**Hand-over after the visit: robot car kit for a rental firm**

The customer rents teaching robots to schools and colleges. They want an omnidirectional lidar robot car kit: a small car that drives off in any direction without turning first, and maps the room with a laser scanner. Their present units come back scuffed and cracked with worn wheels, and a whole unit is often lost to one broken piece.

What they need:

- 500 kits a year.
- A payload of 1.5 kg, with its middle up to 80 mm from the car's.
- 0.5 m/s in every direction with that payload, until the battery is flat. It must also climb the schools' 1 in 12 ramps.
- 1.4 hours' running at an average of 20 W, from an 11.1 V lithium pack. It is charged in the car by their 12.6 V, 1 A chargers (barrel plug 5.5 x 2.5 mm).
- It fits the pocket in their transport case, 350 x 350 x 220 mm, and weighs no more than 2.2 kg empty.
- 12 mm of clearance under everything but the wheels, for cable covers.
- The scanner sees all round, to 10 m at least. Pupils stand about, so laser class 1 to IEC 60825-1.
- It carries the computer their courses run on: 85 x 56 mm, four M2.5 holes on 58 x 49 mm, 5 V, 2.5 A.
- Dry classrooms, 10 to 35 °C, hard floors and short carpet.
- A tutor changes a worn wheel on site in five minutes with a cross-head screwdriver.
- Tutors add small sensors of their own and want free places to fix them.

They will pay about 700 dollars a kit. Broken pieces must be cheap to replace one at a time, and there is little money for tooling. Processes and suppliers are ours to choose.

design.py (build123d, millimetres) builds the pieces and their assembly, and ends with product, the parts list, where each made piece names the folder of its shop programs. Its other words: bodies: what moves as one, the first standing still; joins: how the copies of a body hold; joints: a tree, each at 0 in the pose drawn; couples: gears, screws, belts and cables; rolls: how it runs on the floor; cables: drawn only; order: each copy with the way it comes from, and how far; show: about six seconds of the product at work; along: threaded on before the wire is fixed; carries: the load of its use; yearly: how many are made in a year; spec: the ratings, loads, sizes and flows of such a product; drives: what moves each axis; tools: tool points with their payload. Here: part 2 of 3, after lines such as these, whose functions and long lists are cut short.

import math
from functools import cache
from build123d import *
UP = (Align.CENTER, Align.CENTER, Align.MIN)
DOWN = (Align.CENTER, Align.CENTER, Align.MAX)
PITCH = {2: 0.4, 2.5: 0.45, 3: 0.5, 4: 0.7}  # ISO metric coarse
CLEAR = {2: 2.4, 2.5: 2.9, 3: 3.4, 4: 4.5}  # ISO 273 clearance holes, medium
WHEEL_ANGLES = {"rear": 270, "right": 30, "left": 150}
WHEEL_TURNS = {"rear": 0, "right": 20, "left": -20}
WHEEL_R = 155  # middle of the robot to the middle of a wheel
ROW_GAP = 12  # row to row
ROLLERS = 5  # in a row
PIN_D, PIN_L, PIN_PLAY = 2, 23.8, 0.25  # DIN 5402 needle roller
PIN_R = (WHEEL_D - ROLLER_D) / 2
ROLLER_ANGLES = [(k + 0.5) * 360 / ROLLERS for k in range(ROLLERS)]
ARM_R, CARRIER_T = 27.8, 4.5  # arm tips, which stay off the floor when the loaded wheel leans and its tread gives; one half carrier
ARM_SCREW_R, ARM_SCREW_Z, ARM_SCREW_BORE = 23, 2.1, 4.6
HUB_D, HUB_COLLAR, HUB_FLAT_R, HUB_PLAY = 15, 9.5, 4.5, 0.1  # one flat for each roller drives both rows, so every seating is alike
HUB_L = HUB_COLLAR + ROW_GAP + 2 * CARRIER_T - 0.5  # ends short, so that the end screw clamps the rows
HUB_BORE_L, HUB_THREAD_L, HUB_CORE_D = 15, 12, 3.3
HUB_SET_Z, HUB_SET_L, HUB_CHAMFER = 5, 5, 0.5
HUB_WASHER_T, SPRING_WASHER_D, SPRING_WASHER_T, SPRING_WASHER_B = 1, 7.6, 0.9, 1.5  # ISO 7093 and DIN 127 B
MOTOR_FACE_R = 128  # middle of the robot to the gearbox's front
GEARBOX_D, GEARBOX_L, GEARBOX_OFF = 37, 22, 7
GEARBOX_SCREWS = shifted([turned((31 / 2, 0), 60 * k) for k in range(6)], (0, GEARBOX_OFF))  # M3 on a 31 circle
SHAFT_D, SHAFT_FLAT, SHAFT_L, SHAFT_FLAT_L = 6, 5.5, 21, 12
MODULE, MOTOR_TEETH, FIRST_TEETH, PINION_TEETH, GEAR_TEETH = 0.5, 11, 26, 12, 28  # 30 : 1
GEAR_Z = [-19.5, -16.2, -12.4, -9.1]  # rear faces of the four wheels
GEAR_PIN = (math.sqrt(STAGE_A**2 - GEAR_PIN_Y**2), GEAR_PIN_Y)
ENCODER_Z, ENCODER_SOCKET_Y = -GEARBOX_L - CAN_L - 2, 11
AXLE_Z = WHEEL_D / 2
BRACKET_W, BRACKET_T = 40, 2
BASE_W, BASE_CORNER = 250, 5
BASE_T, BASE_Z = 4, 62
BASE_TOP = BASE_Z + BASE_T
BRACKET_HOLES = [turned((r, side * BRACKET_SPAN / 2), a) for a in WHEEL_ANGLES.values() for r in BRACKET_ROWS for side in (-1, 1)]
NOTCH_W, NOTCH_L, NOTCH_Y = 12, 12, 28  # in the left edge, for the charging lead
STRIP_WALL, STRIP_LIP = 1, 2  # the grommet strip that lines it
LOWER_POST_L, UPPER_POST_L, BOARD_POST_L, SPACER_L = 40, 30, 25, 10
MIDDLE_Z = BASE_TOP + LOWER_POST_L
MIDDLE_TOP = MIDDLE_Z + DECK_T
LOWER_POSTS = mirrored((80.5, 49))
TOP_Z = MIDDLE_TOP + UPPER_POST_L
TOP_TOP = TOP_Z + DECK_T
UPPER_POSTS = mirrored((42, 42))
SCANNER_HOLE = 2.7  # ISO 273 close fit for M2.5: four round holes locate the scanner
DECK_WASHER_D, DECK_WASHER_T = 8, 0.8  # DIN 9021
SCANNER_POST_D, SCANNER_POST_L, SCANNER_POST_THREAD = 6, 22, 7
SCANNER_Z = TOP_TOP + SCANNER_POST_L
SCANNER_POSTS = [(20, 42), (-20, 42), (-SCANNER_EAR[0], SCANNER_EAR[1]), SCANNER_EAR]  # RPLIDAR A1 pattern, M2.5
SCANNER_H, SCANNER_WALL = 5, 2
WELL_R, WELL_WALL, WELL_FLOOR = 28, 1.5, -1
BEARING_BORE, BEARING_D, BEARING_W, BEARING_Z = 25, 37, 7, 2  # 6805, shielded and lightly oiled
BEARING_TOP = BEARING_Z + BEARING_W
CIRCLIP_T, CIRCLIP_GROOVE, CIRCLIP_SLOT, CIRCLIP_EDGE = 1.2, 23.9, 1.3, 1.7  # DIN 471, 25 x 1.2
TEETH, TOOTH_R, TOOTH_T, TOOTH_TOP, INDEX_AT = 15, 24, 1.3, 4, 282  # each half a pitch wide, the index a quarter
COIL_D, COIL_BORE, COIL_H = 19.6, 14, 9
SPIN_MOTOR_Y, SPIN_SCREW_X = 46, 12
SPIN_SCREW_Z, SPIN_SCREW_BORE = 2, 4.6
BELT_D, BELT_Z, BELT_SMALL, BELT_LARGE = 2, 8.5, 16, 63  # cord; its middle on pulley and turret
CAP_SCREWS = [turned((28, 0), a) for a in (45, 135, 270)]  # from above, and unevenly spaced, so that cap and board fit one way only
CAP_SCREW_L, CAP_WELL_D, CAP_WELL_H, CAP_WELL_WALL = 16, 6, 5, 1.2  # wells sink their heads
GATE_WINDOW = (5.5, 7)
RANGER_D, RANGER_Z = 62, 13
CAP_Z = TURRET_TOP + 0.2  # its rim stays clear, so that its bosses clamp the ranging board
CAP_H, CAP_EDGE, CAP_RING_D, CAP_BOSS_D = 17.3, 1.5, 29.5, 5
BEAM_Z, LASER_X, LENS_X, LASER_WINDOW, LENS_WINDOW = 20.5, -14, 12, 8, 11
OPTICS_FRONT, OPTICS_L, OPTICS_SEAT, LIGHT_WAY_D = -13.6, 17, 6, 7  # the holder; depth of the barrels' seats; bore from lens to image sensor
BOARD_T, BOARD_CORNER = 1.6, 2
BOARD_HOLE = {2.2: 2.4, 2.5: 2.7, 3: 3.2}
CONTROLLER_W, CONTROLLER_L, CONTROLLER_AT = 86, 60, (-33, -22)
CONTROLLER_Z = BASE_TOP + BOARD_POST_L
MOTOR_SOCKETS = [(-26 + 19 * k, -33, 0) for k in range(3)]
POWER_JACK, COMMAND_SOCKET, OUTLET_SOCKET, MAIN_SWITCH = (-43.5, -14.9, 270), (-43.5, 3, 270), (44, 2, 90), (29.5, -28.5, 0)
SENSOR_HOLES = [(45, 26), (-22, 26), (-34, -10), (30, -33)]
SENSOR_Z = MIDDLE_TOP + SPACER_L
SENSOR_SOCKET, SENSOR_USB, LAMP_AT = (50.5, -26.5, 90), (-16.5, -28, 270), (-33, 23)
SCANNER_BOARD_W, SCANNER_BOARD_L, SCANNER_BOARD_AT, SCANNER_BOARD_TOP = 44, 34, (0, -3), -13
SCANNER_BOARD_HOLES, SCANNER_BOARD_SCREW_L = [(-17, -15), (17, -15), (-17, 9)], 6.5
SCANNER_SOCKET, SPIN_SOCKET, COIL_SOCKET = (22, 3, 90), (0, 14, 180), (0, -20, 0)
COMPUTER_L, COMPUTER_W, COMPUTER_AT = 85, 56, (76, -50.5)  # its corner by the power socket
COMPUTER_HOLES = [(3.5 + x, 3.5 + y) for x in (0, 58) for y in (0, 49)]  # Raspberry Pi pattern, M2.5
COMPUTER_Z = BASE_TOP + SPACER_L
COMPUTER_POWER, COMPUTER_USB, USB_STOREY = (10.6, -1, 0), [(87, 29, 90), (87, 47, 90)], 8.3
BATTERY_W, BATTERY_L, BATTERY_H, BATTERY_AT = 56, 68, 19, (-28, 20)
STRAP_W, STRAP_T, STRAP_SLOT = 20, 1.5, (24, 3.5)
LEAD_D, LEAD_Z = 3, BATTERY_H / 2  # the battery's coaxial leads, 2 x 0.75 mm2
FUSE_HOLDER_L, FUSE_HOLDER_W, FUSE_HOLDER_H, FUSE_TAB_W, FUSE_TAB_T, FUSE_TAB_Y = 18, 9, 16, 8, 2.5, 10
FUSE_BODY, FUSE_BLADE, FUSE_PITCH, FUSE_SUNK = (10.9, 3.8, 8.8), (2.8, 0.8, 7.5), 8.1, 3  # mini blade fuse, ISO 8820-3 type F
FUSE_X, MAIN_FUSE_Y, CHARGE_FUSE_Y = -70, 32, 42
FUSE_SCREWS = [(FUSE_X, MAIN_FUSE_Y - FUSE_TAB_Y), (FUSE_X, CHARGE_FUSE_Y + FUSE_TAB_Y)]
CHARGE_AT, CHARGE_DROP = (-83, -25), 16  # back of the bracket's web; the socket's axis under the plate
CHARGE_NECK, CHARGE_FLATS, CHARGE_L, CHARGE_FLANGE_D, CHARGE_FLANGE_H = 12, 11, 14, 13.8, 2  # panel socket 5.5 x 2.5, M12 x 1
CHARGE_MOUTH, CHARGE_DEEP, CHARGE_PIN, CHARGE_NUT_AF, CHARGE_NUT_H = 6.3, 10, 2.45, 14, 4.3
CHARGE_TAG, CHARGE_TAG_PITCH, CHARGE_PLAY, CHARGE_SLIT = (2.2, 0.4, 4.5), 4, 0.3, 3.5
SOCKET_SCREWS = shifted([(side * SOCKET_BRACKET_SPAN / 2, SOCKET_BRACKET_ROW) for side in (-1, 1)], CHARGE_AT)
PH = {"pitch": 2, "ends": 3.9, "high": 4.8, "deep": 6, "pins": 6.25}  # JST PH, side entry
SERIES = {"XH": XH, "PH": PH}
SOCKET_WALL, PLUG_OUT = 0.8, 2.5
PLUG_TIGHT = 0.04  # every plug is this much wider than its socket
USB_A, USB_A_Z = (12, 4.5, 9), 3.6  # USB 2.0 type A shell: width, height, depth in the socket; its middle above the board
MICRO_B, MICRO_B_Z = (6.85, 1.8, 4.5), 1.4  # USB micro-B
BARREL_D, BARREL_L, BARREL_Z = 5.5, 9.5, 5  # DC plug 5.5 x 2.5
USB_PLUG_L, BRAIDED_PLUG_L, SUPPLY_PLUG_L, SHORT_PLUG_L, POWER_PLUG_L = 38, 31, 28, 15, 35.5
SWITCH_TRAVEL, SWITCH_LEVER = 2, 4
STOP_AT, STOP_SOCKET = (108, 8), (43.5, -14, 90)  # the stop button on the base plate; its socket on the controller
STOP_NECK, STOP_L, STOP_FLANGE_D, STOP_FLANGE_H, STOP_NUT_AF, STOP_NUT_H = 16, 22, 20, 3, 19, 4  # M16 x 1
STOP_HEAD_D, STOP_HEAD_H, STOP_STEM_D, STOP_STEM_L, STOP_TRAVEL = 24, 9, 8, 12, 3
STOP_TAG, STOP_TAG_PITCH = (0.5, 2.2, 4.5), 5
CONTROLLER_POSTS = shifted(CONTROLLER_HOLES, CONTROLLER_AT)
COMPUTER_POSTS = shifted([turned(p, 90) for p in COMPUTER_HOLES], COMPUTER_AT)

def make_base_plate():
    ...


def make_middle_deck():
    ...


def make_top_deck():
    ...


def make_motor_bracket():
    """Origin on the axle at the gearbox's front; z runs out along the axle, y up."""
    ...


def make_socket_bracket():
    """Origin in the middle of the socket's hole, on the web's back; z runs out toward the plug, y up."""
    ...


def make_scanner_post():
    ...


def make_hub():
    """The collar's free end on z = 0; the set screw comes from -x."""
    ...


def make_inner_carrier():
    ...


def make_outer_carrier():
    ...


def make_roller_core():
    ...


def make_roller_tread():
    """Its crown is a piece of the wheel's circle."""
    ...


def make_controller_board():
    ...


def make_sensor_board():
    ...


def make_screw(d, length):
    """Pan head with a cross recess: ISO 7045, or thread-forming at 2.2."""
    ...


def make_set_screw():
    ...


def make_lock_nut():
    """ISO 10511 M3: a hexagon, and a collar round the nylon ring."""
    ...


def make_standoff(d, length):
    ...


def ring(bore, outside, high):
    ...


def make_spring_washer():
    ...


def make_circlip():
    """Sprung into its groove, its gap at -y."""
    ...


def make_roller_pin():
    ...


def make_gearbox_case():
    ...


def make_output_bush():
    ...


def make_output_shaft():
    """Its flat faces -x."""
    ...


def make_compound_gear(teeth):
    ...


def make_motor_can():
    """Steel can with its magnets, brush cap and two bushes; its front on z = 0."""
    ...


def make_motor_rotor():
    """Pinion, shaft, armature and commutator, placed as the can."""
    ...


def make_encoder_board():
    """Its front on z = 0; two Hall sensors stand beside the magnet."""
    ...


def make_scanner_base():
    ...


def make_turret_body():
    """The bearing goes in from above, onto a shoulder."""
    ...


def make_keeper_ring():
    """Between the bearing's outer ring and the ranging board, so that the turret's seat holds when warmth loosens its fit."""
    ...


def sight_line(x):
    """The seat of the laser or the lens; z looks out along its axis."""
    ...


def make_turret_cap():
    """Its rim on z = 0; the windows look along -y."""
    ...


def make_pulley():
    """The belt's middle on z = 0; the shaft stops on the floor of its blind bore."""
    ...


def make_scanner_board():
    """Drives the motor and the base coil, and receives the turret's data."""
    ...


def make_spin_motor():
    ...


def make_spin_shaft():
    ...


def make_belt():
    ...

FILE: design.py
def make_ranging_board():
    """With the light gate that straddles the teeth, and the data diode on the axis. Heights as the scanner's base."""
    with BuildPart() as board:
        with Locations((0, 0, RANGER_Z)):
            Cylinder(RANGER_D / 2, BOARD_T, align=UP)
            Cylinder(1.5, 7, align=DOWN)
            with Locations(*CAP_SCREWS):
                Cylinder(BOARD_HOLE[2.2] / 2, BOARD_T, align=UP, mode=Mode.SUBTRACT)
            with Locations((0, TOOTH_R)):
                Box(GATE_WINDOW[0] - 1, GATE_WINDOW[1] - 1, RANGER_Z - 1, align=DOWN)
        with Locations((0, TOOTH_R, TOOTH_TOP + 1.5)):
            Box(GATE_WINDOW[0], TOOTH_T + 1.4, SCANNER_H, align=DOWN, mode=Mode.SUBTRACT)
        with Locations((LENS_X, OPTICS_FRONT + OPTICS_L, RANGER_Z + BOARD_T)):
            Box(18, 1.2, 11, align=(Align.CENTER, Align.MIN, Align.MIN))  # image sensor's board
        with Locations((-4, 14, RANGER_Z + BOARD_T)):
            Box(10, 10, 1.4, align=UP)  # signal processor
    return board.part


def make_optics_holder():
    """Keeps laser and lens toed in at their calibrated angle. Heights as the scanner's base."""
    floor, middle = RANGER_Z + BOARD_T, (LASER_X + LENS_X) / 2
    with BuildPart() as holder:
        with Locations((middle + 1, OPTICS_FRONT, floor)):
            Box(LENS_X - LASER_X + 14, OPTICS_L, BEAM_Z - floor + 5.7, align=(Align.CENTER, Align.MIN, Align.MIN))
        fillet(holder.edges().filter_by(Axis.Z), 1.5)
        with Locations((middle - 1, OPTICS_FRONT + OPTICS_L / 2, floor + 2)):
            Box(12, 13, 12, align=UP, mode=Mode.SUBTRACT)
        for x, window in ((LASER_X, LASER_WINDOW), (LENS_X, LENS_WINDOW)):
            with Locations(sight_line(x)):
                Cylinder((window - 1.5) / 2, OPTICS_L, align=UP, mode=Mode.SUBTRACT)
        with Locations(sight_line(LENS_X)):  # the light's way to the image sensor
            Cylinder(LIGHT_WAY_D / 2, OPTICS_L, align=DOWN, mode=Mode.SUBTRACT)
    return holder.part


def make_barrel(window):
    """The laser's or the lens's barrel, along z from its seat in the holder."""
    with BuildPart() as barrel:
        Cylinder((window - 1.5) / 2, 19, align=UP)
        with Locations((0, 0, 19)):
            Cone((window - 5) / 2, (window - 3) / 2, 1.5, align=DOWN, mode=Mode.SUBTRACT)
    return barrel.part


# ================================================================ Bought: sockets and plugs. Origin: the socket's mouth, on its board; the plug comes from -y
def socket_w(series, ways):
    return (ways - 1) * SERIES[series]["pitch"] + SERIES[series]["ends"]


def plug_body(series, ways, tight=0):
    """With the two ribs that key it."""
    size, wide = SERIES[series], socket_w(series, ways)
    with BuildPart() as body:
        with Locations((0, -PLUG_OUT, size["high"] / 2)):
            Box(wide - 2 * SOCKET_WALL + tight, size["deep"] - 1.2 + PLUG_OUT, size["high"] - 2 * SOCKET_WALL, align=(Align.CENTER, Align.MIN, Align.CENTER))
        with Locations(*[(side * (wide / 2 - 2), -PLUG_OUT, size["high"]) for side in (-1, 1)]):
            Box(0.8, size["deep"] - 2.5 + PLUG_OUT, SOCKET_WALL, align=(Align.CENTER, Align.MIN, Align.MAX))
    return body.part


def make_wire_socket(series, ways, side_entry=True):
    size = SERIES[series]
    with BuildPart() as socket:
        Box(socket_w(series, ways), size["deep"], size["high"], align=(Align.CENTER, Align.MIN, Align.MIN))
        add(plug_body(series, ways), mode=Mode.SUBTRACT)
        if side_entry:  # its pins turn down into the board
            with Locations((0, size["deep"])):
                with GridLocations(size["pitch"], 1, ways, 1):
                    Box(0.6, size["pins"] - size["deep"] + 0.3, size["high"] / 2, align=(Align.CENTER, Align.MIN, Align.MIN))
    return socket.part


def make_wire_plug(series, ways):
    size = SERIES[series]
    with BuildPart() as plug:
        add(plug_body(series, ways, PLUG_TIGHT))
        with Locations((0, -PLUG_OUT, size["high"] / 2)):
            Box(socket_w(series, ways), 0.9, size["high"] - 2 * SOCKET_WALL, align=(Align.CENTER, Align.MIN, Align.CENTER))  # grip
    return plug.part


def usb_tongue(shell, z, tight=0):
    with BuildPart() as tongue:
        with BuildSketch(Plane.XZ.offset(0.5)):
            with Locations((0, z)):
                RectangleRounded(shell[0] + tight, shell[1], 0.4)
        extrude(amount=-shell[2] - 0.5)
    return tongue.part


def make_usb_socket(shell, z, deep, storeys=1):
    with BuildPart() as socket:
        Box(shell[0] + 1.1, deep, 2 * z + (storeys - 1) * USB_STOREY, align=(Align.CENTER, Align.MIN, Align.MIN))
        with Locations(*[(0, 0, k * USB_STOREY) for k in range(storeys)]):
            add(usb_tongue(shell, z), mode=Mode.SUBTRACT)
    return socket.part


def make_usb_plug(shell, z, wide, high, grip, taper, neck):
    """Shell, moulded grip, shoulder and round neck, each ending so far behind the socket's mouth."""
    with BuildPart() as plug:
        add(usb_tongue(shell, z, PLUG_TIGHT))
        with BuildSketch(Plane((0, -0.5, z), (1, 0, 0), (0, -1, 0))):
            RectangleRounded(wide, high, 2)
        extrude(amount=grip - 0.5)
        for back, w, h, r in ((grip, wide, high, 2), ((grip + taper) / 2, 0.3 * wide + 4.5, 6.6, 2.6), (taper, 6.4, 6.2, 2.9)):
            with BuildSketch(Plane((0, -back, z), (1, 0, 0), (0, -1, 0))):
                RectangleRounded(w, h, r)
        loft()
        with Locations(Location((0, -taper, z), (90, 0, 0))):
            Cone(3, 2.8, neck - taper, align=UP)
    return plug.part


def make_power_jack():
    with BuildPart() as jack:
        Box(10, 13, 9, align=(Align.CENTER, Align.MIN, Align.MIN))
        fillet(jack.edges().filter_by(Axis.Y).group_by(Axis.Z)[-1], 1)
        with Locations(Location((0, 0, BARREL_Z), (-90, 0, 0))):
            Cylinder(BARREL_D / 2, BARREL_L, align=UP, mode=Mode.SUBTRACT)
    return jack.part


def barrel_grip(d, body, relief):
    """A round moulded grip along z, with a ribbed strain relief."""
    with BuildPart() as grip:
        Cylinder(d / 2, body, align=UP)
        chamfer(grip.edges().sort_by(Axis.Z)[-1], 1.2)
        with Locations((0, 0, body)):
            Cone(3.8, 2.6, relief, align=UP)
        for k in range(1, 4):
            with Locations((0, 0, body + k * relief / 4)):
                add(ring(4.4, d, 0.8), mode=Mode.SUBTRACT)
    return grip.part


def make_power_plug():
    with BuildPart() as plug:
        with Locations(Location((0, 0, BARREL_Z), (90, 0, 0))):
            add(barrel_grip(10.5, 24.5, POWER_PLUG_L - 24.5))
            Cylinder((BARREL_D + PLUG_TIGHT) / 2, BARREL_L, align=DOWN)
    return plug.part


def make_charge_socket():
    """Its flange seats on z = 0; the plug comes from +z."""
    with BuildPart() as socket:
        Cylinder(CHARGE_NECK / 2, CHARGE_L, align=DOWN)
        Box(CHARGE_NECK, CHARGE_FLATS, 2 * CHARGE_L, mode=Mode.INTERSECT)
        Cylinder(CHARGE_FLANGE_D / 2, CHARGE_FLANGE_H, align=UP)
        chamfer(socket.edges().group_by(Axis.Z)[-1], 0.5)
        with Locations((0, 0, CHARGE_FLANGE_H)):
            Cylinder(CHARGE_MOUTH / 2, CHARGE_DEEP, align=DOWN, mode=Mode.SUBTRACT)
    return socket.part


def make_charge_contacts():
    """The centre pin, which ends 1 behind the mouth, and three solder tags."""
    wide, _, long = CHARGE_TAG
    with BuildPart() as contacts:
        with Locations((0, 0, CHARGE_FLANGE_H - CHARGE_DEEP)):
            Cylinder(CHARGE_PIN / 2, CHARGE_DEEP - 1, align=UP)
        fillet(contacts.edges().group_by(Axis.Z)[-1], 0.3 * CHARGE_PIN)
        with Locations(*[(0, k * CHARGE_TAG_PITCH, -CHARGE_L) for k in (-1, 0, 1)]):
            Box(*CHARGE_TAG, align=DOWN)
            with Locations((0, 0, -0.65 * long)):
                Cylinder(0.28 * wide, 2, rotation=(90, 0, 0), mode=Mode.SUBTRACT)
    return contacts.part


def make_charge_nut():
    """Placed as the socket, behind the bracket's web."""
    with BuildPart() as nut:
        with BuildSketch(Plane.XY.offset(-BRACKET_T)):
            RegularPolygon(CHARGE_NUT_AF / 2, 6, major_radius=False, rotation=30)
            Circle(CHARGE_NECK / 2 + 0.02, mode=Mode.SUBTRACT)
        extrude(amount=-CHARGE_NUT_H)
    return nut.part


def fuse_body(tight=0):
    """Placed as in its holder."""
    with BuildPart() as fuse:
        with Locations((0, 0, FUSE_HOLDER_H - FUSE_SUNK)):
            Box(*FUSE_BODY, align=UP)
            with GridLocations(FUSE_PITCH, 1, 2, 1):
                Box(FUSE_BLADE[0], FUSE_BLADE[1] + tight, FUSE_BLADE[2], align=DOWN)
    return fuse.part


def make_fuse():
    return fuse_body(PLUG_TIGHT)


def make_fuse_holder():
    """The lead runs through it along x; its tab points to +y."""
    with BuildPart() as holder:
        with BuildSketch():
            RectangleRounded(FUSE_HOLDER_L, FUSE_HOLDER_W, 2)
        extrude(amount=FUSE_HOLDER_H)
        with BuildSketch():
            SlotCenterPoint((0, FUSE_TAB_Y / 2), (0, FUSE_TAB_Y), FUSE_TAB_W)
            with Locations((0, FUSE_TAB_Y)):
                Circle(CLEAR[3] / 2, mode=Mode.SUBTRACT)
        extrude(amount=FUSE_TAB_T)
        add(fuse_body(), mode=Mode.SUBTRACT)
    return holder.part


def make_switch_body():
    with BuildPart() as body:
        Box(8.6, 4.5, 4.4, align=(Align.CENTER, Align.MIN, Align.MIN))
        with Locations((0, 0, 2.2)):
            Box(2 + SWITCH_TRAVEL, 1.1, 1.7, align=(Align.CENTER, Align.MIN, Align.CENTER), mode=Mode.SUBTRACT)
    return body.part


def make_switch_lever():
    with BuildPart() as lever:
        with Locations((-SWITCH_TRAVEL / 2, 1, 2.2)):
            Box(2, 1 + SWITCH_LEVER, 1.5, align=(Align.CENTER, Align.MAX, Align.CENTER))
    return lever.part


def make_stop_button():
    """Its flange seats on z = 0; the head slides in it along z."""
    with BuildPart() as button:
        Cylinder(STOP_NECK / 2, STOP_L, align=DOWN)
        Cylinder(STOP_FLANGE_D / 2, STOP_FLANGE_H, align=UP)
        with Locations((0, 0, STOP_FLANGE_H)):
            Cylinder(STOP_STEM_D / 2 + 0.1, STOP_STEM_L + STOP_TRAVEL, align=DOWN, mode=Mode.SUBTRACT)
        with Locations(*[(0, side * STOP_TAG_PITCH / 2, -STOP_L) for side in (-1, 1)]):
            Box(*STOP_TAG, align=DOWN)
    return button.part


def make_stop_head():
    """The head's underside on z = 0, its stem below."""
    with BuildPart() as head:
        Cylinder(STOP_HEAD_D / 2, STOP_HEAD_H, align=UP)
        fillet(head.edges().sort_by(Axis.Z)[-1], 2)
        Cylinder(STOP_STEM_D / 2, STOP_STEM_L, align=DOWN)
    return head.part


def make_stop_nut():
    """Placed as the button, under the plate."""
    with BuildPart() as nut:
        with BuildSketch(Plane.XY.offset(-BASE_T)):
            RegularPolygon(STOP_NUT_AF / 2, 6, major_radius=False)
            Circle(STOP_NECK / 2 + 0.02, mode=Mode.SUBTRACT)
        extrude(amount=-STOP_NUT_H)
    return nut.part


def make_notch_lining():
    """Grommet strip, pushed on from the notch's mouth at x = 0; the plate's underside on z = 0."""
    grip = PLUG_TIGHT / 2
    with BuildPart() as lining:
        for outside, inside, low, high, mode in ((STRIP_LIP, -STRIP_WALL, -STRIP_WALL, BASE_T + STRIP_WALL, Mode.ADD), (2 * STRIP_LIP, 0, grip, BASE_T - grip, Mode.SUBTRACT)):
            with BuildSketch(Plane.XY.offset(low)):
                SlotOverall(2 * (NOTCH_L + outside), NOTCH_W + 2 * outside)
                SlotOverall(2 * (NOTCH_L + inside), NOTCH_W + 2 * inside, mode=Mode.SUBTRACT)
            extrude(amount=high - low, mode=mode)
        Box(4 * NOTCH_L, 4 * NOTCH_L, 4 * NOTCH_L, align=(Align.MAX, Align.CENTER, Align.CENTER), mode=Mode.SUBTRACT)
    return lining.part


def make_lamp():
    with BuildPart() as lamp:
        Cylinder(2.9, 1, align=UP)
        Cylinder(2.5, 6.1, align=UP)
        with Locations((0, 0, 6.1)):
            Sphere(2.5)
    return lamp.part


# ================================================================ Bought: computer and battery
def on_board(x, y, turn, storey=0):
    return Pos(x, y, BOARD_T + storey * USB_STOREY) * Rot(0, 0, turn)


def make_computer_board():
    with BuildPart() as board:
        with BuildSketch():
            RectangleRounded(COMPUTER_L, COMPUTER_W, 3, align=(Align.MIN, Align.MIN))
            with Locations(*COMPUTER_HOLES):
                Circle(BOARD_HOLE[2.5] / 2, mode=Mode.SUBTRACT)
        extrude(amount=BOARD_T)
    return board.part


def make_computer_ports():
    with BuildPart() as ports:
        with Locations(*[on_board(*place) for place in COMPUTER_USB]):
            add(make_usb_socket(USB_A, USB_A_Z, 17, 2))
        with Locations(on_board(*COMPUTER_POWER)):
            add(make_usb_socket(MICRO_B, MICRO_B_Z, 5.6))
        for place, outside, mouth in (((87, 10.3, 90), (16, 21, 13.5), (12, 14, 9)), ((32, -1, 0), (15, 11.5, 6.5), (14, 8, 4.5))):  # network, HDMI
            with Locations(on_board(*place)):
                Box(*outside, align=(Align.CENTER, Align.MIN, Align.MIN))
                with Locations((0, 0, 1)):
                    Box(*mouth, align=(Align.CENTER, Align.MIN, Align.MIN), mode=Mode.SUBTRACT)
    return ports.part


def make_computer_chips():
    with BuildPart() as chips:
        for x, y, size in ((27, 31, (14, 14, 1.5)), (57, 35, (9, 9, 1)), (53.5, 6, (7, 12, 6)), (4, 28, (3, 22, 5.5)), (45, 11.5, (3, 22, 5.5)), (32.5, 52.5, (51, 5, 2.5))):
            with Locations((x, y, BOARD_T)):
                Box(*size, align=UP)
        with Locations((32.5, 52.5, BOARD_T)):
            with GridLocations(2.54, 2.54, 20, 2):
                Box(0.6, 0.6, 8.5, align=UP)  # 40-pin header
    return chips.part


def make_battery():
    """Three 18650 cells side by side in a shrunk sleeve."""
    with BuildPart() as pack:
        with BuildSketch(Plane.XZ):
            SlotOverall(BATTERY_W, BATTERY_H, align=(Align.CENTER, Align.MIN))
        extrude(amount=BATTERY_L / 2, both=True)
        fillet(pack.faces().filter_by(Plane.XZ).edges(), 1.5)
    return pack.part


def make_strap():
    """Round the battery and through the plate, whose top is z = 0; its ends overlap on top."""
    with BuildPart() as strap:
        for grow, mode in ((STRAP_T, Mode.ADD), (0, Mode.SUBTRACT)):
            with BuildSketch(Plane.XZ) as loop:
                with Locations((0, -BASE_T - grow)):
                    Rectangle(BATTERY_W + 2 * grow, BATTERY_H + BASE_T + 2 * grow, align=(Align.CENTER, Align.MIN))
                fillet(loop.vertices().group_by(Axis.Y)[-1], BATTERY_H / 2 + grow)
                fillet(loop.vertices().group_by(Axis.Y)[0], 1 + grow)
            extrude(amount=STRAP_W / 2, both=True, mode=mode)
        with Locations((0, 0, BATTERY_H + STRAP_T)):
            Box(BATTERY_W - BATTERY_H, STRAP_W, STRAP_T, align=UP)
    return strap.part


def make_end_strap():
    """Round the battery's ends, over the other strap and through the plate; its overlap is left out"""
    half = [(STRAP_W / 2, -BASE_T - STRAP_T), (STRAP_W / 2 + 4 * STRAP_T, -BASE_T), (BATTERY_L / 2, -BASE_T), (BATTERY_L / 2, BATTERY_H), (STRAP_W / 2, BATTERY_H + 2 * STRAP_T)]
    with BuildPart() as strap:
        with BuildSketch(Plane.YZ) as loop:
            Polygon(*half, *[(-y, z) for y, z in half[::-1]], align=None)
            inside = fillet([v for v in loop.vertices() if abs(v.X) > BATTERY_L / 2 - 1], 1)
            offset(amount=STRAP_T)
            add(inside, mode=Mode.SUBTRACT)
        extrude(loop.sketch, STRAP_W / 2, both=True)
    return strap.part


# ================================================================ Places
FLIP = Rot(180, 0, 0)
DRIVES = [Rot(0, 0, a) * Plane((MOTOR_FACE_R, 0, AXLE_Z), (0, 1, 0), (1, 0, 0)).location for a in WHEEL_ANGLES.values()]
CANS = [d * Pos(0, GEARBOX_OFF, -GEARBOX_L) for d in DRIVES]
ENCODER_PLUGS = [d * Pos(0, GEARBOX_OFF + ENCODER_SOCKET_Y + PH["high"] / 2, ENCODER_Z - BOARD_T - PH["deep"]) * Rot(90, 0, 0) for d in DRIVES]
WHEELS = [d * Rot(0, 0, 90 + turn) for d, turn in zip(DRIVES, WHEEL_TURNS.values())]
WHEEL_Z = WHEEL_R - MOTOR_FACE_R
HUB_Z, WHEEL_END = WHEEL_Z - ROW_GAP / 2 - CARRIER_T - HUB_COLLAR, WHEEL_Z + ROW_GAP / 2 + CARRIER_T
ROWS = [w * Pos(0, 0, WHEEL_Z) * Rot(0, flip, 0) * Pos(0, 0, -ROW_GAP / 2) for w in WHEELS for flip in (0, 180)]
ROLLER_PLACES = [row * Rot(0, 0, a) * Pos(PIN_R, 0, 0) * Rot(90, 0, 0) for row in ROWS for a in ROLLER_ANGLES]
SET_SCREWS = [w * Pos(SHAFT_D / 2 - SHAFT_FLAT - HUB_SET_L, 0, HUB_Z + HUB_SET_Z) * Rot(0, -90, 0) for w in WHEELS]
SCANNER = Pos(0, 0, SCANNER_Z)
SPIN_MOTOR = SCANNER * Pos(0, SPIN_MOTOR_Y)
CONTROLLER = Pos(*CONTROLLER_AT, CONTROLLER_Z)
SENSOR = Pos(0, 0, SENSOR_Z)
SCANNER_BOARD = SCANNER * Pos(0, 0, SCANNER_BOARD_TOP - BOARD_T)
COMPUTER = Pos(*COMPUTER_AT, COMPUTER_Z) * Rot(0, 0, 90)
BATTERY = Pos(*BATTERY_AT, BASE_TOP)
FUSES = [Pos(FUSE_X, MAIN_FUSE_Y, BASE_TOP) * Rot(0, 0, 180), Pos(FUSE_X, CHARGE_FUSE_Y, BASE_TOP)]
SOCKET_BRACKET = Pos(*CHARGE_AT, BASE_Z - CHARGE_DROP) * Rot(90, 0, 0)
CHARGE = SOCKET_BRACKET * Pos(0, 0, BRACKET_T)
MOTOR_PLUGS = [CONTROLLER * on_board(*place) for place in MOTOR_SOCKETS]
POWER_PLUG, COMMAND_PLUG, OUTLET_PLUG, SWITCH, STOP_PLUG = (CONTROLLER * on_board(*place) for place in (POWER_JACK, COMMAND_SOCKET, OUTLET_SOCKET, MAIN_SWITCH, STOP_SOCKET))
STOP = Pos(*STOP_AT, BASE_TOP)
SENSOR_PLUG, SENSOR_USB_PLUG = (SENSOR * on_board(*place) for place in (SENSOR_SOCKET, SENSOR_USB))
SCANNER_PLUG, SPIN_PLUG, COIL_PLUG = (SCANNER_BOARD * on_board(*place) for place in (SCANNER_SOCKET, SPIN_SOCKET, COIL_SOCKET))
SUPPLY_PLUG, DATA_PLUG, BRAIDED_PLUG = (COMPUTER * on_board(*place) for place in (COMPUTER_POWER, COMPUTER_USB[0], (*COMPUTER_USB[1], 1)))


def at(points, z, flip=False):
    return [Pos(x, y, z) * (FLIP if flip else Pos()) for x, y in points]


def each(piece, places):
    return [place * piece for place in places]


if __name__ == "__main__":
    assembly = Compound(children=[
        Pos(0, 0, BASE_Z) * make_base_plate(),  # Base plate-1
        Pos(0, 0, MIDDLE_Z) * make_middle_deck(),  # Middle deck-1
        Pos(0, 0, TOP_Z) * make_top_deck(),  # Top deck-1
        *each(make_standoff(3, LOWER_POST_L), at(LOWER_POSTS, BASE_TOP)),  # Lower post
        *each(make_standoff(3, UPPER_POST_L), at(UPPER_POSTS, MIDDLE_TOP)),  # Upper post
        *each(make_standoff(3, BOARD_POST_L), at(CONTROLLER_POSTS, BASE_TOP)),  # Board post
        *each(make_standoff(2.5, SPACER_L), at(COMPUTER_POSTS, BASE_TOP) + at(SENSOR_HOLES, MIDDLE_TOP)),  # Spacer
        *each(make_screw(3, 10), at(LOWER_POSTS + CONTROLLER_POSTS, BASE_Z, True) + at(UPPER_POSTS, MIDDLE_Z, True) + at(UPPER_POSTS, TOP_TOP)),  # Post screw
        *each(make_screw(3, 8), at(LOWER_POSTS, MIDDLE_TOP)),  # Deck screw
        *each(make_screw(2.5, 8), at(COMPUTER_POSTS, BASE_Z, True) + at(SENSOR_HOLES, MIDDLE_Z, True) + at(SCANNER_POSTS, TOP_Z - DECK_WASHER_T, True)),  # Spacer screw
        *each(make_screw(2.5, 5), at(COMPUTER_POSTS, COMPUTER_Z + BOARD_T) + at(SENSOR_HOLES, SENSOR_Z + BOARD_T)),  # Board screw
        *each(make_screw(3, 8), at(CONTROLLER_POSTS, CONTROLLER_Z + BOARD_T)),  # Controller screw
        *each(make_motor_bracket(), DRIVES),  # Motor bracket
        *each(make_screw(3, 12), at(BRACKET_HOLES + SOCKET_SCREWS, BASE_Z - BRACKET_T, True) + at(FUSE_SCREWS, BASE_Z, True)),  # Bracket screw
        *each(make_lock_nut(), at(BRACKET_HOLES + SOCKET_SCREWS, BASE_TOP) + at(FUSE_SCREWS, BASE_TOP + FUSE_TAB_T)),  # Bracket nut
        *each(make_gearbox_case(), DRIVES),  # Gearbox case
        *each(make_output_bush(), DRIVES),  # Output bush
        *each(make_output_shaft(), WHEELS),  # Output shaft
        *each(make_compound_gear(FIRST_TEETH), [d * Pos(*GEAR_PIN, GEAR_Z[0]) for d in DRIVES]),  # First gear
        *each(make_compound_gear(GEAR_TEETH), [d * Pos(0, 0, GEAR_Z[1]) for d in DRIVES]),  # Second gear
        *each(make_compound_gear(GEAR_TEETH), [d * Pos(*GEAR_PIN, GEAR_Z[2]) for d in DRIVES]),  # Third gear
        *each(make_motor_can(), CANS),  # Motor can
        *each(make_motor_rotor(), CANS),  # Motor rotor
        *each(ring(2, 14, 3), [d * Pos(0, GEARBOX_OFF, ENCODER_Z - 6) for d in DRIVES]),  # Encoder magnet
        *each(make_encoder_board(), [d * Pos(0, GEARBOX_OFF, ENCODER_Z) for d in DRIVES]),  # Encoder board
        *each(make_wire_socket("PH", 6, False), ENCODER_PLUGS),  # Encoder socket
        *each(make_wire_plug("PH", 6), ENCODER_PLUGS),  # Encoder plug
        *each(make_screw(3, 5), [d * Pos(x, y, BRACKET_T) for d in DRIVES for x, y in GEARBOX_SCREWS]),  # Motor screw
        *each(make_hub(), [w * Pos(0, 0, HUB_Z) for w in WHEELS]),  # Hub
        *each(make_set_screw(), SET_SCREWS),  # Set screw
        *each(make_inner_carrier(), ROWS),  # Inner carrier
        *each(make_outer_carrier(), [row * FLIP for row in ROWS]),  # Outer carrier
        *each(make_roller_core(), ROLLER_PLACES),  # Roller core
        *each(make_roller_tread(), ROLLER_PLACES),  # Roller tread
        *each(make_roller_pin(), [p * Pos(0, 0, -PIN_L / 2) for p in ROLLER_PLACES]),  # Roller pin
        *each(make_screw(2.2, 6.5), [row * Rot(0, 0, k * 360 / ROLLERS) * Pos(ARM_SCREW_R, 0, ARM_SCREW_Z) for row in ROWS for k in range(ROLLERS)]),  # Carrier screw
        *each(ring(4.3, 12, HUB_WASHER_T), [w * Pos(0, 0, WHEEL_END) for w in WHEELS]),  # Hub washer
        *each(make_spring_washer(), [w * Pos(0, 0, WHEEL_END + HUB_WASHER_T) for w in WHEELS]),  # Spring washer
        *each(make_screw(4, 12), [w * Pos(0, 0, WHEEL_END + HUB_WASHER_T + SPRING_WASHER_T) for w in WHEELS]),  # Hub screw
        BATTERY * make_battery(),  # Battery-1
        BATTERY * make_strap(),  # Battery strap-1
        BATTERY * make_end_strap(),  # End strap-1
        *each(make_fuse_holder(), FUSES),  # Fuse holder
        FUSES[0] * make_fuse(),  # Main fuse-1
        FUSES[1] * make_fuse(),  # Charge fuse-1
        SOCKET_BRACKET * make_socket_bracket(),  # Socket bracket-1
        CHARGE * make_charge_socket(),  # Charge socket-1
        CHARGE * make_charge_contacts(),  # Charge contacts-1
        CHARGE * make_charge_nut(),  # Charge nut-1
        Pos(-BASE_W / 2, NOTCH_Y, BASE_Z) * make_notch_lining(),  # Notch lining-1
        STOP * make_stop_button(),  # Stop button-1
        STOP * Pos(0, 0, STOP_FLANGE_H + STOP_TRAVEL + 0.5) * make_stop_head(),  # Stop head-1
        STOP * make_stop_nut(),  # Stop nut-1
        STOP_PLUG * make_wire_socket("PH", 2),  # Stop socket-1
        STOP_PLUG * make_wire_plug("PH", 2),  # Stop plug-1
        CONTROLLER * make_controller_board(),  # Controller board-1
        *each(make_wire_socket("XH", 6), MOTOR_PLUGS),  # Motor socket
        *each(make_wire_plug("XH", 6), MOTOR_PLUGS),  # Motor plug
        POWER_PLUG * make_power_jack(),  # Power jack-1
        POWER_PLUG * make_power_plug(),  # Power plug-1
        OUTLET_PLUG * make_usb_socket(USB_A, USB_A_Z, 14),  # Outlet socket-1
        *each(make_usb_socket(MICRO_B, MICRO_B_Z, 5.6), [COMMAND_PLUG, SENSOR_USB_PLUG]),  # USB socket
        SWITCH * make_switch_body(),  # Main switch-1
        SWITCH * make_switch_lever(),  # Switch lever-1
        COMPUTER * make_computer_board(),  # Computer board-1
        COMPUTER * make_computer_ports(),  # Computer ports-1
        COMPUTER * make_computer_chips(),  # Computer chips-1
        *each(make_usb_plug(USB_A, USB_A_Z, 16, 8, 24, 31, USB_PLUG_L), [OUTLET_PLUG, DATA_PLUG]),  # USB plug
        BRAIDED_PLUG * make_usb_plug(USB_A, USB_A_Z, 15, 7.5, 19, 23, BRAIDED_PLUG_L),  # Braided lead plug-1
        SUPPLY_PLUG * make_usb_plug(MICRO_B, MICRO_B_Z, 10.6, 7, 19, 24, SUPPLY_PLUG_L),  # Supply plug-1
        *each(make_usb_plug(MICRO_B, MICRO_B_Z, 10.6, 7, 9, 12, SHORT_PLUG_L), [COMMAND_PLUG, SENSOR_USB_PLUG]),  # Short plug
        SENSOR * make_sensor_board(),  # Sensor board-1
        SENSOR_PLUG * make_wire_socket("XH", 7),  # Sensor socket-1
        SENSOR_PLUG * make_wire_plug("XH", 7),  # Sensor plug-1
        SENSOR * on_board(*LAMP_AT, 0) * make_lamp(),  # Green lamp-1
        *each(make_scanner_post(), at(SCANNER_POSTS, TOP_TOP)),  # Scanner post
        *each(ring(SCANNER_HOLE, DECK_WASHER_D, DECK_WASHER_T), at(SCANNER_POSTS, TOP_Z, True)),  # Deck washer
        *each(make_screw(2.5, 10), at(SCANNER_POSTS, SCANNER_Z + SCANNER_H)),  # Scanner screw

        SCANNER * make_scanner_base(),  # Scanner base-1
        SPIN_MOTOR * make_spin_motor(),  # Scanner motor-1
        SPIN_MOTOR * make_spin_shaft(),  # Scanner motor shaft-1
        *each(make_screw(2, 4), [SPIN_MOTOR * Pos(side * SPIN_SCREW_X, 0, SPIN_SCREW_Z) for side in (-1, 1)]),  # Scanner motor screw
        SPIN_MOTOR * Pos(0, 0, BELT_Z) * make_pulley(),  # Pulley-1
        SCANNER * Pos(0, 0, BELT_Z) * make_belt(),  # Belt-1
        SCANNER * Pos(0, 0, BEARING_Z) * ring(BEARING_BORE, 28.8, BEARING_W),  # Bearing inner ring-1
        SCANNER * Pos(0, 0, BEARING_Z) * ring(29.3, BEARING_D, BEARING_W),  # Bearing outer ring-1
        SCANNER * Pos(0, 0, BEARING_TOP + CIRCLIP_SLOT - CIRCLIP_T) * make_circlip(),  # Circlip-1
        SCANNER * Pos(0, 0, BEARING_TOP) * make_keeper_ring(),  # Keeper ring-1
        SCANNER * Pos(0, 0, WELL_FLOOR) * ring(COIL_BORE, COIL_D, COIL_H),  # Base coil-1
        SCANNER * make_turret_body(),  # Turret body-1
        SCANNER * Pos(0, 0, CAP_Z) * make_turret_cap(),  # Turret cap-1
        *each(make_screw(2.2, CAP_SCREW_L), at(CAP_SCREWS, SCANNER_Z + CAP_Z + CAP_H - CAP_WELL_H)),  # Cap screw
        SCANNER * make_ranging_board(),  # Ranging board-1
        SCANNER * make_optics_holder(),  # Optics holder-1
        SCANNER * sight_line(LASER_X) * make_barrel(LASER_WINDOW),  # Laser-1
        SCANNER * sight_line(LENS_X) * make_barrel(LENS_WINDOW),  # Lens-1
        SCANNER * Pos(0, 0, BEARING_Z) * ring(6, COIL_BORE - 1.4, RANGER_Z - BEARING_Z),  # Turret coil-1
        SCANNER_BOARD * make_scanner_board(),  # Scanner board-1
        *each(make_screw(2.2, SCANNER_BOARD_SCREW_L), [SCANNER_BOARD * place for place in at(SCANNER_BOARD_HOLES, 0, True)]),  # Scanner board screw
        SCANNER_PLUG * make_wire_socket("PH", 7),  # Scanner socket-1
        SCANNER_PLUG * make_wire_plug("PH", 7),  # Scanner plug-1
        *each(make_wire_socket("PH", 2), [SPIN_PLUG, COIL_PLUG]),  # Two-way socket
        *each(make_wire_plug("PH", 2), [SPIN_PLUG, COIL_PLUG]),  # Two-way plug
    ])


# ================================================================ The product
def copies(name, first, last=None):
    return [f"{name}-{k}" for k in range(first, (last or first) + 1)]


def point(place, *xyz):
    return [round(v, 3) for v in (place * Pos(*xyz)).position]


def way(place, *xyz):
    return [round(v, 5) for v in (place * Pos(*xyz)).position - place.position]


def thread(d, start, end):
    return {"male": False, "d": d, "pitch": PITCH[d], "from": list(start), "to": list(end)}


def forming(length):
    """The thread of a 2.2 screw that forms its own in plastic."""
    return [{"male": True, "d": 2.2, "pitch": -0.8, "from": [0, 0, 0], "to": [0, 0, -length]}]


def made(folder, material, finish, **more):
    return {"folder": folder, "material": material, "finish": finish, **more}


def bought(name, material, finish, grams, **more):
    return {"bought": name, "material": material, "finish": finish, "grams": grams, **more}


def screw(name, finish="zinc steel"):
    return {"bought": name, "finish": finish}


def standoff(d, length, grams):
    deep = min(8, length / 2)
    return bought(f"hexagon standoff M{d} x {length}, female-female, {5.5 if d == 3 else 5} across flats, brass", "brass", "brass", grams,
                  threads=[thread(d, (0, 0, 0), (0, 0, deep)), thread(d, (0, 0, length), (0, 0, length - deep))])


GEAR_MOTOR = "gear motor 12 V, 330 rpm free, 0.12 N m rated, 0.42 N m and 2 A stalled, 37 mm spur gearbox 30:1, Hall encoder"
LIDAR = "laser scanner Slamtec RPLIDAR A1M8, 360 degrees, 12 m, class 1, 5 V 0.55 A, complete with its belt drive and motor"
CHARGE_NAME = "DC barrel socket, panel 5.5 x 2.5, M12, 24 V 5 A"
COMPUTER_NAME = "single-board computer 85 x 56 (Raspberry Pi 3 B), 5 V 2.5 A"
SWITCH_NAME = "right-angle slide switch C&K OS102011MA1Q, 12 V 0.1 A"
STOP_NAME = "latching stop button, red 24 mm head, pull to release, for a 16 mm hole, one break contact, 24 V 1 A"
PAPER, BLACK, GREY, WHITE = "#c4ac6e plastic", "#26252b plastic", "#77777f plastic", "#efece6 plastic"  # the decks keep their tan masking paper

PIECES = {
    "Base plate": made("base_plate", "polycarbonate", PAPER),
    "Middle deck": made("middle_deck", "polycarbonate", PAPER),
    "Top deck": made("top_deck", "polycarbonate", PAPER),
    "Motor bracket": made("motor_bracket", "steel DC01", "zinc steel"),
    "Socket bracket": made("socket_bracket", "steel DC01", "zinc steel"),
    "Hub": made("hub", "aluminium 6061-T6", "aluminium", threads=[thread(4, (0, 0, HUB_L), (0, 0, HUB_L - HUB_THREAD_L)), thread(4, (-HUB_D / 2, 0, HUB_SET_Z), (-SHAFT_D / 2, 0, HUB_SET_Z))]),
    "Inner carrier": made("inner_carrier", "PA6", GREY),
    "Outer carrier": made("outer_carrier", "PA6", GREY),
    "Roller core": made("roller_core", "PA6", BLACK),
    "Roller tread": made("roller_tread", "TPU", "black rubber"),
    "Scanner post": made("scanner_post", "aluminium 6061-T6", "black anodised aluminium",
                         threads=[thread(2.5, (0, 0, 0), (0, 0, SCANNER_POST_THREAD)), thread(2.5, (0, 0, SCANNER_POST_L), (0, 0, SCANNER_POST_L - SCANNER_POST_THREAD))]),
    "Controller board": made("controller_board", "FR4", "green"),
    "Sensor board": made("sensor_board", "FR4", "green"),
    "Lower post": standoff(3, LOWER_POST_L, 8.2),
    "Upper post": standoff(3, UPPER_POST_L, 5.9),
    "Board post": standoff(3, BOARD_POST_L, 4.8),
    "Spacer": standoff(2.5, SPACER_L, 1.5),
    # Machine screws in posts, gearboxes and hubs have a nylon locking patch; liquid lockers craze polycarbonate and ABS.
    "Post screw": screw("ISO7045 M3x10"),
    "Deck screw": screw("ISO7045 M3x8", "blackened steel"),
    "Spacer screw": screw("ISO7045 M2.5x8"),
    "Board screw": screw("ISO7045 M2.5x5"),
    "Controller screw": screw("ISO7045 M3x8"),
    "Bracket screw": screw("ISO7045 M3x12"),
    "Bracket nut": screw("ISO10511 M3"),
    "Motor screw": screw("ISO7045 M3x5"),
    "Set screw": screw("ISO4026 M4x5"),
    "Roller pin": bought(f"needle roller {PIN_D} x {PIN_L}, DIN 5402, hardened and ground", "bearing steel 100Cr6", "steel", 0.6),
    "Carrier screw": screw("TAPPING 2.2x6.5"),
    "Hub washer": bought("large or penny washer ISO7093 M4, 12 x 1, zinc steel", "steel", "zinc steel", 0.8),
    "Spring washer": bought("spring lock washer M4, DIN 127 B, 4.1 x 7.6 x 0.9", "zinc steel", "zinc steel", 0.19),
    "Hub screw": screw("ISO7045 M4x12"),
    "Deck washer": bought("large washer DIN 9021 M2.5, 8 x 0.8, zinc steel", "steel", "zinc steel", 0.28),
    "Scanner screw": screw("ISO7045 M2.5x10", "blackened steel"),
    "Gearbox case": bought(GEAR_MOTOR, "steel", "zinc steel", 55, threads=[thread(3, (x, y, 0), (x, y, -3.8)) for x, y in GEARBOX_SCREWS]),
    "Output bush": bought(GEAR_MOTOR, "sintered bronze", "bronze", 3),
    "Output shaft": bought(GEAR_MOTOR, "steel", "steel", 11),
    "First gear": bought(GEAR_MOTOR, "sintered steel", "steel", 3),
    "Second gear": bought(GEAR_MOTOR, "sintered steel", "steel", 3.5),
    "Third gear": bought(GEAR_MOTOR, "sintered steel", "steel", 3.5),
    "Motor can": bought(GEAR_MOTOR, "steel", "zinc steel", 58),
    "Motor rotor": bought(GEAR_MOTOR, "steel", "copper", 35),
    "Encoder magnet": bought(GEAR_MOTOR, "ferrite", "black plastic", 2),
    "Encoder board": bought(GEAR_MOTOR, "FR4", "#1f6b3a plastic", 3),
    "Encoder socket": bought(GEAR_MOTOR, "PA6", WHITE, 0.4),
    "Encoder plug": bought("JST PH plug, 6-way, 2 A", "PA6", WHITE, 0.5),
    "Motor socket": bought("JST XH socket, 6-way, side entry, 3 A", "PA6", WHITE, 0.7),
    "Motor plug": bought("JST XH plug, 6-way, 3 A", "PA6", WHITE, 0.8),
    "Sensor socket": bought("JST XH socket, 7-way, side entry, 3 A", "PA6", WHITE, 0.8),
    "Sensor plug": bought("JST XH plug, 7-way, 3 A", "PA6", WHITE, 0.9),
    "Scanner plug": bought("JST PH plug, 7-way, 2 A", "PA6", WHITE, 0.5),
    "Power jack": bought("DC barrel socket CUI PJ-063BH, 5.5 x 2.5, 24 V 8 A", "pbt", "nickel", 2.5),
    "Power plug": bought("DC barrel plug 5.5 x 2.5, moulded on its lead, 8 A", "pvc", "black plastic", 6),
    "Charge socket": bought(CHARGE_NAME, "pa6, glass-filled", "black plastic", 2, threads=[{"male": True, "d": CHARGE_NECK, "pitch": 1, "from": [0, 0, -CHARGE_L], "to": [0, 0, 0]}]),
    "Charge contacts": bought(CHARGE_NAME, "brass, nickel-plated", "nickel", 0.55),
    "Charge nut": bought(CHARGE_NAME, "brass, nickel-plated", "nickel", 2.1, threads=[{"male": False, "d": CHARGE_NECK, "pitch": 1, "from": [0, 0, -BRACKET_T - CHARGE_NUT_H], "to": [0, 0, -BRACKET_T]}]),
    "Notch lining": bought("grommet strip for 4 mm plates, nylon, cut to 31 mm", "PA6", BLACK, 0.35),
    "Stop button": bought(STOP_NAME, "PA6", BLACK, 7, threads=[{"male": True, "d": STOP_NECK, "pitch": 1, "from": [0, 0, -STOP_L], "to": [0, 0, 0]}]),
    "Stop head": bought(STOP_NAME, "PA6", "red plastic", 5),
    "Stop nut": bought(STOP_NAME, "PA6", BLACK, 0.5, threads=[{"male": False, "d": STOP_NECK, "pitch": 1, "from": [0, 0, -BASE_T - STOP_NUT_H], "to": [0, 0, -BASE_T]}]),
    "Stop socket": bought("JST PH socket, 2-way, side entry, 2 A", "PA6", WHITE, 0.2),
    "Stop plug": bought("JST PH plug, 2-way, 2 A", "PA6", WHITE, 0.2),
    "Fuse holder": bought("in-line holder for a mini blade fuse, with screw tab, 32 V 20 A", "pvc", "black plastic", 4),
    "Main fuse": bought("mini blade fuse 7.5 A, 32 V", "PA6", "#7a4a26 plastic", 0.6),
    "Charge fuse": bought("mini blade fuse 3 A, 32 V", "PA6", "#7b4fa8 plastic", 0.6),
    "Outlet socket": bought("USB-A socket for boards, 3 A", "steel", "nickel", 2),
    "USB socket": bought("USB micro-B socket for boards, 2 A", "steel", "nickel", 0.3),
    "USB plug": bought("USB-A plug, moulded on its cable, 3 A", "pvc", "black plastic", 6),
    "Braided lead plug": bought("USB-A plug in an aluminium sleeve, on its braided cable, 2 A", "aluminium", "aluminium", 6),
    "Supply plug": bought("USB micro-B plug, moulded on its cable, 2.5 A", "pvc", "black plastic", 2.8),
    "Short plug": bought("USB micro-B plug, short, moulded on its cable, 2 A", "pvc", "black plastic", 1.6),
    "Main switch": bought(SWITCH_NAME, "steel", "zinc steel", 0.37),
    "Switch lever": bought(SWITCH_NAME, "pom", "black plastic", 0.04),
    "Green lamp": bought("LED 5 mm, green, 20 mA", "epoxy", "#6ee01e plastic", 0.3),
    "Computer board": bought(COMPUTER_NAME, "FR4", "#1f6b3a plastic", 18),
    "Computer ports": bought(COMPUTER_NAME, "steel", "nickel", 18),
    "Computer chips": bought(COMPUTER_NAME, "pbt", "black plastic", 6),
    "Battery": bought("lithium-ion battery pack 3 x 18650, 11.1 V 3.5 Ah, 10 A, with protection board and thermistor, two leads", "lithium-ion cells in PVC", "#2458b8 plastic", 165),
    "Battery strap": bought("hook-and-loop strap 20 x 200", "fabric", "black fabric", 4),
    "End strap": bought("hook-and-loop strap 20 x 250", "fabric", "black fabric", 5),
    "Scanner base": bought(LIDAR, "ABS", BLACK, 18.5),
    "Turret body": bought(LIDAR, "ABS", BLACK, 10),
    "Turret cap": bought(LIDAR, "ABS", BLACK, 14),
    "Cap screw": bought(LIDAR, "steel", "blackened steel", 0.5, threads=forming(CAP_SCREW_L)),
    "Pulley": bought(LIDAR, "acetal (POM)", BLACK, 1.2),
    "Belt": bought(LIDAR, "rubber NBR", "black rubber", 0.8),
    "Scanner motor": bought(LIDAR, "steel", "zinc steel", 44),
    "Scanner motor shaft": bought(LIDAR, "steel", "steel", 0.7),
    "Scanner motor screw": bought(LIDAR, "steel", "blackened steel", 0.2),
    "Bearing inner ring": bought(LIDAR, "steel", "steel", 8),
    "Bearing outer ring": bought(LIDAR, "steel", "steel", 14),
    "Circlip": bought(LIDAR, "spring steel", "blackened spring steel", 1.8),
    "Keeper ring": bought(LIDAR, "acetal (POM)", WHITE, 0.7),
    "Base coil": bought(LIDAR, "copper", "copper", 6),
    "Turret coil": bought(LIDAR, "copper", "copper", 4),
    "Ranging board": bought(LIDAR, "FR4", "#1f6b3a plastic", 12),
    "Optics holder": bought(LIDAR, "PPS-GF40", "black plastic", 8),
    "Laser": bought(LIDAR, "brass", "brass", 3),
    "Lens": bought(LIDAR, "glass", "#14202c plastic", 3),
    "Scanner board": bought(LIDAR, "FR4", "#1f6b3a plastic", 6),
    "Scanner board screw": bought(LIDAR, "steel", "zinc steel", 0.25, threads=forming(SCANNER_BOARD_SCREW_L)),
    "Scanner socket": bought(LIDAR, "PA6", WHITE, 0.5),
    "Two-way socket": bought(LIDAR, "PA6", WHITE, 0.2),
    "Two-way plug": bought(LIDAR, "PA6", WHITE, 0.2),
}

# ---- Bodies and joints
TURRET = copies("Cap screw", 1, 3) + [f"{name}-1" for name in ("Turret body", "Turret cap", "Bearing outer ring", "Keeper ring", "Ranging board", "Optics holder", "Laser", "Lens", "Turret coil")]
LIDAR_COPIES = {"Cap screw": len(CAP_SCREWS), "Scanner board screw": len(SCANNER_BOARD_HOLES), "Scanner motor screw": 2, "Two-way socket": 2, "Two-way plug": 2}
LIDAR_PARTS = [copy for name, piece in PIECES.items() if piece.get("bought") == LIDAR for copy in copies(name, 1, LIDAR_COPIES.get(name))]
BODIES = {"chassis": ["Base plate-1"], "turret": TURRET, "pulley": ["Pulley-1", "Scanner motor shaft-1"], "switch lever": ["Switch lever-1"], "stop head": ["Stop head-1"]}


def hinge(name, on, place):
    return {"name": name, "type": "hinge", "on": on, "moves": name, "at": point(place, 0, 0, 0), "axis": way(place, 0, 0, 1)}


JOINTS, COUPLES, DRIVEN = [], [], []
for n, (side, drive, can) in enumerate(zip(WHEEL_ANGLES, DRIVES, CANS), 1):
    wheel, rollers = f"{side} wheel", range(2 * ROLLERS * (n - 1) + 1, 2 * ROLLERS * n + 1)
    BODIES[wheel] = [f"{name}-{n}" for name in ("Output shaft", "Hub", "Set screw", "Hub washer", "Spring washer", "Hub screw")]
    BODIES[wheel] += [f"{name}-{k}" for name in ("Inner carrier", "Outer carrier") for k in (2 * n - 1, 2 * n)]
    BODIES[wheel] += [f"{name}-{k}" for name in ("Roller pin", "Carrier screw") for k in rollers]
    JOINTS.append(hinge(wheel, "chassis", drive))
    DRIVEN.append({"joint": wheel, "by": [f"Motor can-{n}", f"Motor rotor-{n}"], "rated": 0.12, "peak": 0.39, "speed": 1800, "brake": False})  # at 11.1 V
    for k in rollers:
        BODIES[f"roller {k}"] = [f"Roller core-{k}", f"Roller tread-{k}"]
        JOINTS.append(hinge(f"roller {k}", wheel, ROLLER_PLACES[k - 1]))
    before, meshes = wheel, f"Output shaft-{n}"
    for piece, place, ratio in (("Third gear", drive * Pos(*GEAR_PIN, GEAR_Z[2]), GEAR_TEETH / PINION_TEETH), ("Second gear", drive * Pos(0, 0, GEAR_Z[1]), GEAR_TEETH / PINION_TEETH),
                                ("First gear", drive * Pos(*GEAR_PIN, GEAR_Z[0]), GEAR_TEETH / PINION_TEETH), ("Motor rotor", can, FIRST_TEETH / MOTOR_TEETH)):
        body = f"{side} {piece.lower()}"
        BODIES[body] = [f"{piece}-{n}"]
        JOINTS.append(hinge(body, "chassis", place))
        COUPLES.append({"follows": body, "drive": before, "ratio": -ratio, "between": [f"{piece}-{n}", meshes], "unit": True})
        before, meshes = body, f"{piece}-{n}"
    BODIES[before].append(f"Encoder magnet-{n}")
JOINTS += [hinge("turret", "chassis", SCANNER * Pos(0, 0, BEARING_Z)), hinge("pulley", "chassis", SPIN_MOTOR),
           {"name": "main switch", "type": "slide", "on": "chassis", "moves": "switch lever", "at": point(SWITCH, 0, 0, 2.2), "axis": [1, 0, 0], "range": [0, SWITCH_TRAVEL],
            "holds_by": ["Main switch-1", "Switch lever-1"]},
           {"name": "stop button", "type": "slide", "on": "chassis", "moves": "stop head", "at": point(STOP, 0, 0, STOP_FLANGE_H), "axis": [0, 0, -1], "range": [0, STOP_TRAVEL],
            "holds_by": ["Stop button-1", "Stop head-1"]}]
COUPLES.append({"follows": "pulley", "drive": "turret", "between": ["Pulley-1", "Turret body-1"], "belt": "Belt-1"})
DRIVEN.append({"joint": "turret", "by": ["Scanner motor-1", "Scanner motor shaft-1"], "rated": 0.005, "peak": 0.019, "speed": 3600, "brake": False})

ON_BOARDS = {"Controller board-1": copies("Motor socket", 1, 3) + ["Power jack-1", "Outlet socket-1", "USB socket-1", "Main switch-1", "Stop socket-1"],
             "Sensor board-1": ["Sensor socket-1", "USB socket-2", "Green lamp-1"]}
PLUGGED = {"Power plug-1": ("Power jack-1", POWER_PLUG), "USB plug-1": ("Outlet socket-1", OUTLET_PLUG), "USB plug-2": ("Computer ports-1", DATA_PLUG),
           "Braided lead plug-1": ("Computer ports-1", BRAIDED_PLUG), "Supply plug-1": ("Computer ports-1", SUPPLY_PLUG),
           "Stop plug-1": ("Stop socket-1", STOP_PLUG), "Short plug-1": ("USB socket-1", COMMAND_PLUG), "Short plug-2": ("USB socket-2", SENSOR_USB_PLUG),
           "Sensor plug-1": ("Sensor socket-1", SENSOR_PLUG), "Scanner plug-1": ("Scanner socket-1", SCANNER_PLUG),
           **{f"Motor plug-{n}": (f"Motor socket-{n}", place) for n, place in enumerate(MOTOR_PLUGS, 1)},
           **{f"Encoder plug-{n}": (f"Encoder socket-{n}", place) for n, place in enumerate(ENCODER_PLUGS, 1)}}
STRAPS = ["Battery strap-1", "End strap-1"]
JOINS = [[part, board, "solder"] for board, parts in ON_BOARDS.items() for part in parts]
JOINS += [[part, "Computer board-1", "solder"] for part in ("Computer ports-1", "Computer chips-1")]
JOINS += [[plug, socket, "press"] for plug, (socket, _) in PLUGGED.items()]  # their sprung contacts grip, and a hand parts them
JOINS += [[f"Roller tread-{k}", f"Roller core-{k}", "overmould"] for k in range(1, len(ROLLER_PLACES) + 1)]
JOINS += [["Main fuse-1", "Fuse holder-1", "press"], ["Charge fuse-1", "Fuse holder-2", "press"]]  # held as the plugs are
JOINS += [["Notch lining-1", "Base plate-1", "press"]]  # its lips grip the plate
JOINS += [[strap, held, "tie"] for strap in STRAPS for held in ("Battery-1", "Base plate-1")]  # each closes on itself by hook and loop


# ---- Cables
def lead(d, finish, *stations):
    return {"d": d, "finish": finish, "through": [["chassis", list(p), list(heading)] for p, heading in stations]}


def ribbon(d, finishes, *stations):
    """Wires side by side. A station is the ribbon's middle, its heading, the way across it and the wires' pitch."""
    wires = []
    for k, finish in enumerate(finishes):
        through = []
        for middle, heading, across, pitch in stations:
            ahead = Vector(heading).normalized()
            side = (Vector(across) - ahead * Vector(across).dot(ahead)).normalized()
            through.append(([round(v, 2) for v in Vector(middle) + side * pitch * (k - (len(finishes) - 1) / 2)], heading))
        wires.append(lead(d, finish, *through))
    return wires


def plug_end(place, back, z, out=1):
    """Where a lead leaves its plug, or with out=-1 enters it."""
    return point(place, 0, -back, z), way(place, 0, -out, 0)


def wire_end(place, series, out=1, hand=1):
    return (*plug_end(place, PLUG_OUT, SERIES[series]["high"] / 2, out), way(place, hand, 0, 0), SERIES[series]["pitch"])


def fuse_end(y, side):
    """Where a lead enters its fuse holder, or with side=-1 leaves it."""
    return (FUSE_X + side * FUSE_HOLDER_L / 2, y, BASE_TOP + LEAD_Z), LEFT


X, LEFT, AHEAD, BACK, BELOW = (1, 0, 0), (-1, 0, 0), (0, 1, 0), (0, -1, 0), (0, 0, -1)
LILAC, FLAT = ["#c9a8dc plastic"] * 6, 1.5
SCANNER_WIRES = ["#4f9be0 plastic"] + ["#e4e6f4 plastic"] * 5 + ["#4f9be0 plastic"]
# Supply: battery 11.1 V (9 to 12.6), 10 A -> 7.5 A fuse beside the pack -> lead, 2 x 0.75 mm2 -> barrel plug, 8 A -> 8 mOhm MOSFET worked by the main switch,
#   which cuts all drives. With three wheels stalled and the 5 V rail at full load it carries 5.65 + 1.7 = 7.35 A.
#   Charging, 12.6 V 1 A: panel socket, 5 A -> lead, 2 x 0.75 mm2 -> 3 A fuse beside the pack -> battery. Each fuse lies in its lead's plus core.
#   11.1 V, 5.65 A at stall: three DRV8871 bridges, each limited to 1.88 A -> wires 1 and 6 of a lilac ribbon -> wheel motor.
#   5 V, 3 A: LM2596 on the controller -> USB-A outlet -> black lead -> computer -> thick black USB lead -> sensor board (0.75 A fuse).
#   3.3 V, 0.2 A: AMS1117 on the controller -> STM32, and wires 2 and 5 of each ribbon -> Hall encoder; its channels return on wires 3 and 4.
#   Scanner, 5 V 0.55 A: sensor board -> seven-way ribbon -> scanner board -> two wires to the motor, two to the base coil.
#   The turret takes its power from that coil, and sends ranges and tooth times down the axis by infrared.
#   The motor ribbons run pin to pin. The scanner's lies flat and so joins pin 1 to pin 7: the sensor board's socket is wired to suit.
#   Stop: the button's break contact -> two wires -> a second 8 mOhm MOSFET on the controller, which feeds only the three bridges.
#   The STM32 reads that contact too, and after a stop it waits for a new start command.
#   Commands: computer -> braided USB lead -> controller. There are no brakes or fans.
CABLES = [
    *ribbon(1.4, LILAC, wire_end(MOTOR_PLUGS[0], "XH"), ((-56, -68, 91), (0.3, -0.7, -1), X, 1.7), ((-51, -68, 79), (0.6, 0.4, -1), (1, 0, 0.3), FLAT),
            ((-39, -57, 70.5), (0.6, 1, -0.2), X, FLAT), ((-31, -38, 69.5), AHEAD, X, FLAT), ((-31, -30, 61), BELOW, X, FLAT), ((-31, -18, 48), AHEAD, X, FLAT),
            ((-32, -4, 47), AHEAD, (1, 0, 1.7), FLAT), ((-35, 12, 47), (-0.4, 1, 0), (-1, -0.4, 1.7), FLAT), wire_end(ENCODER_PLUGS[2], "PH", -1)),
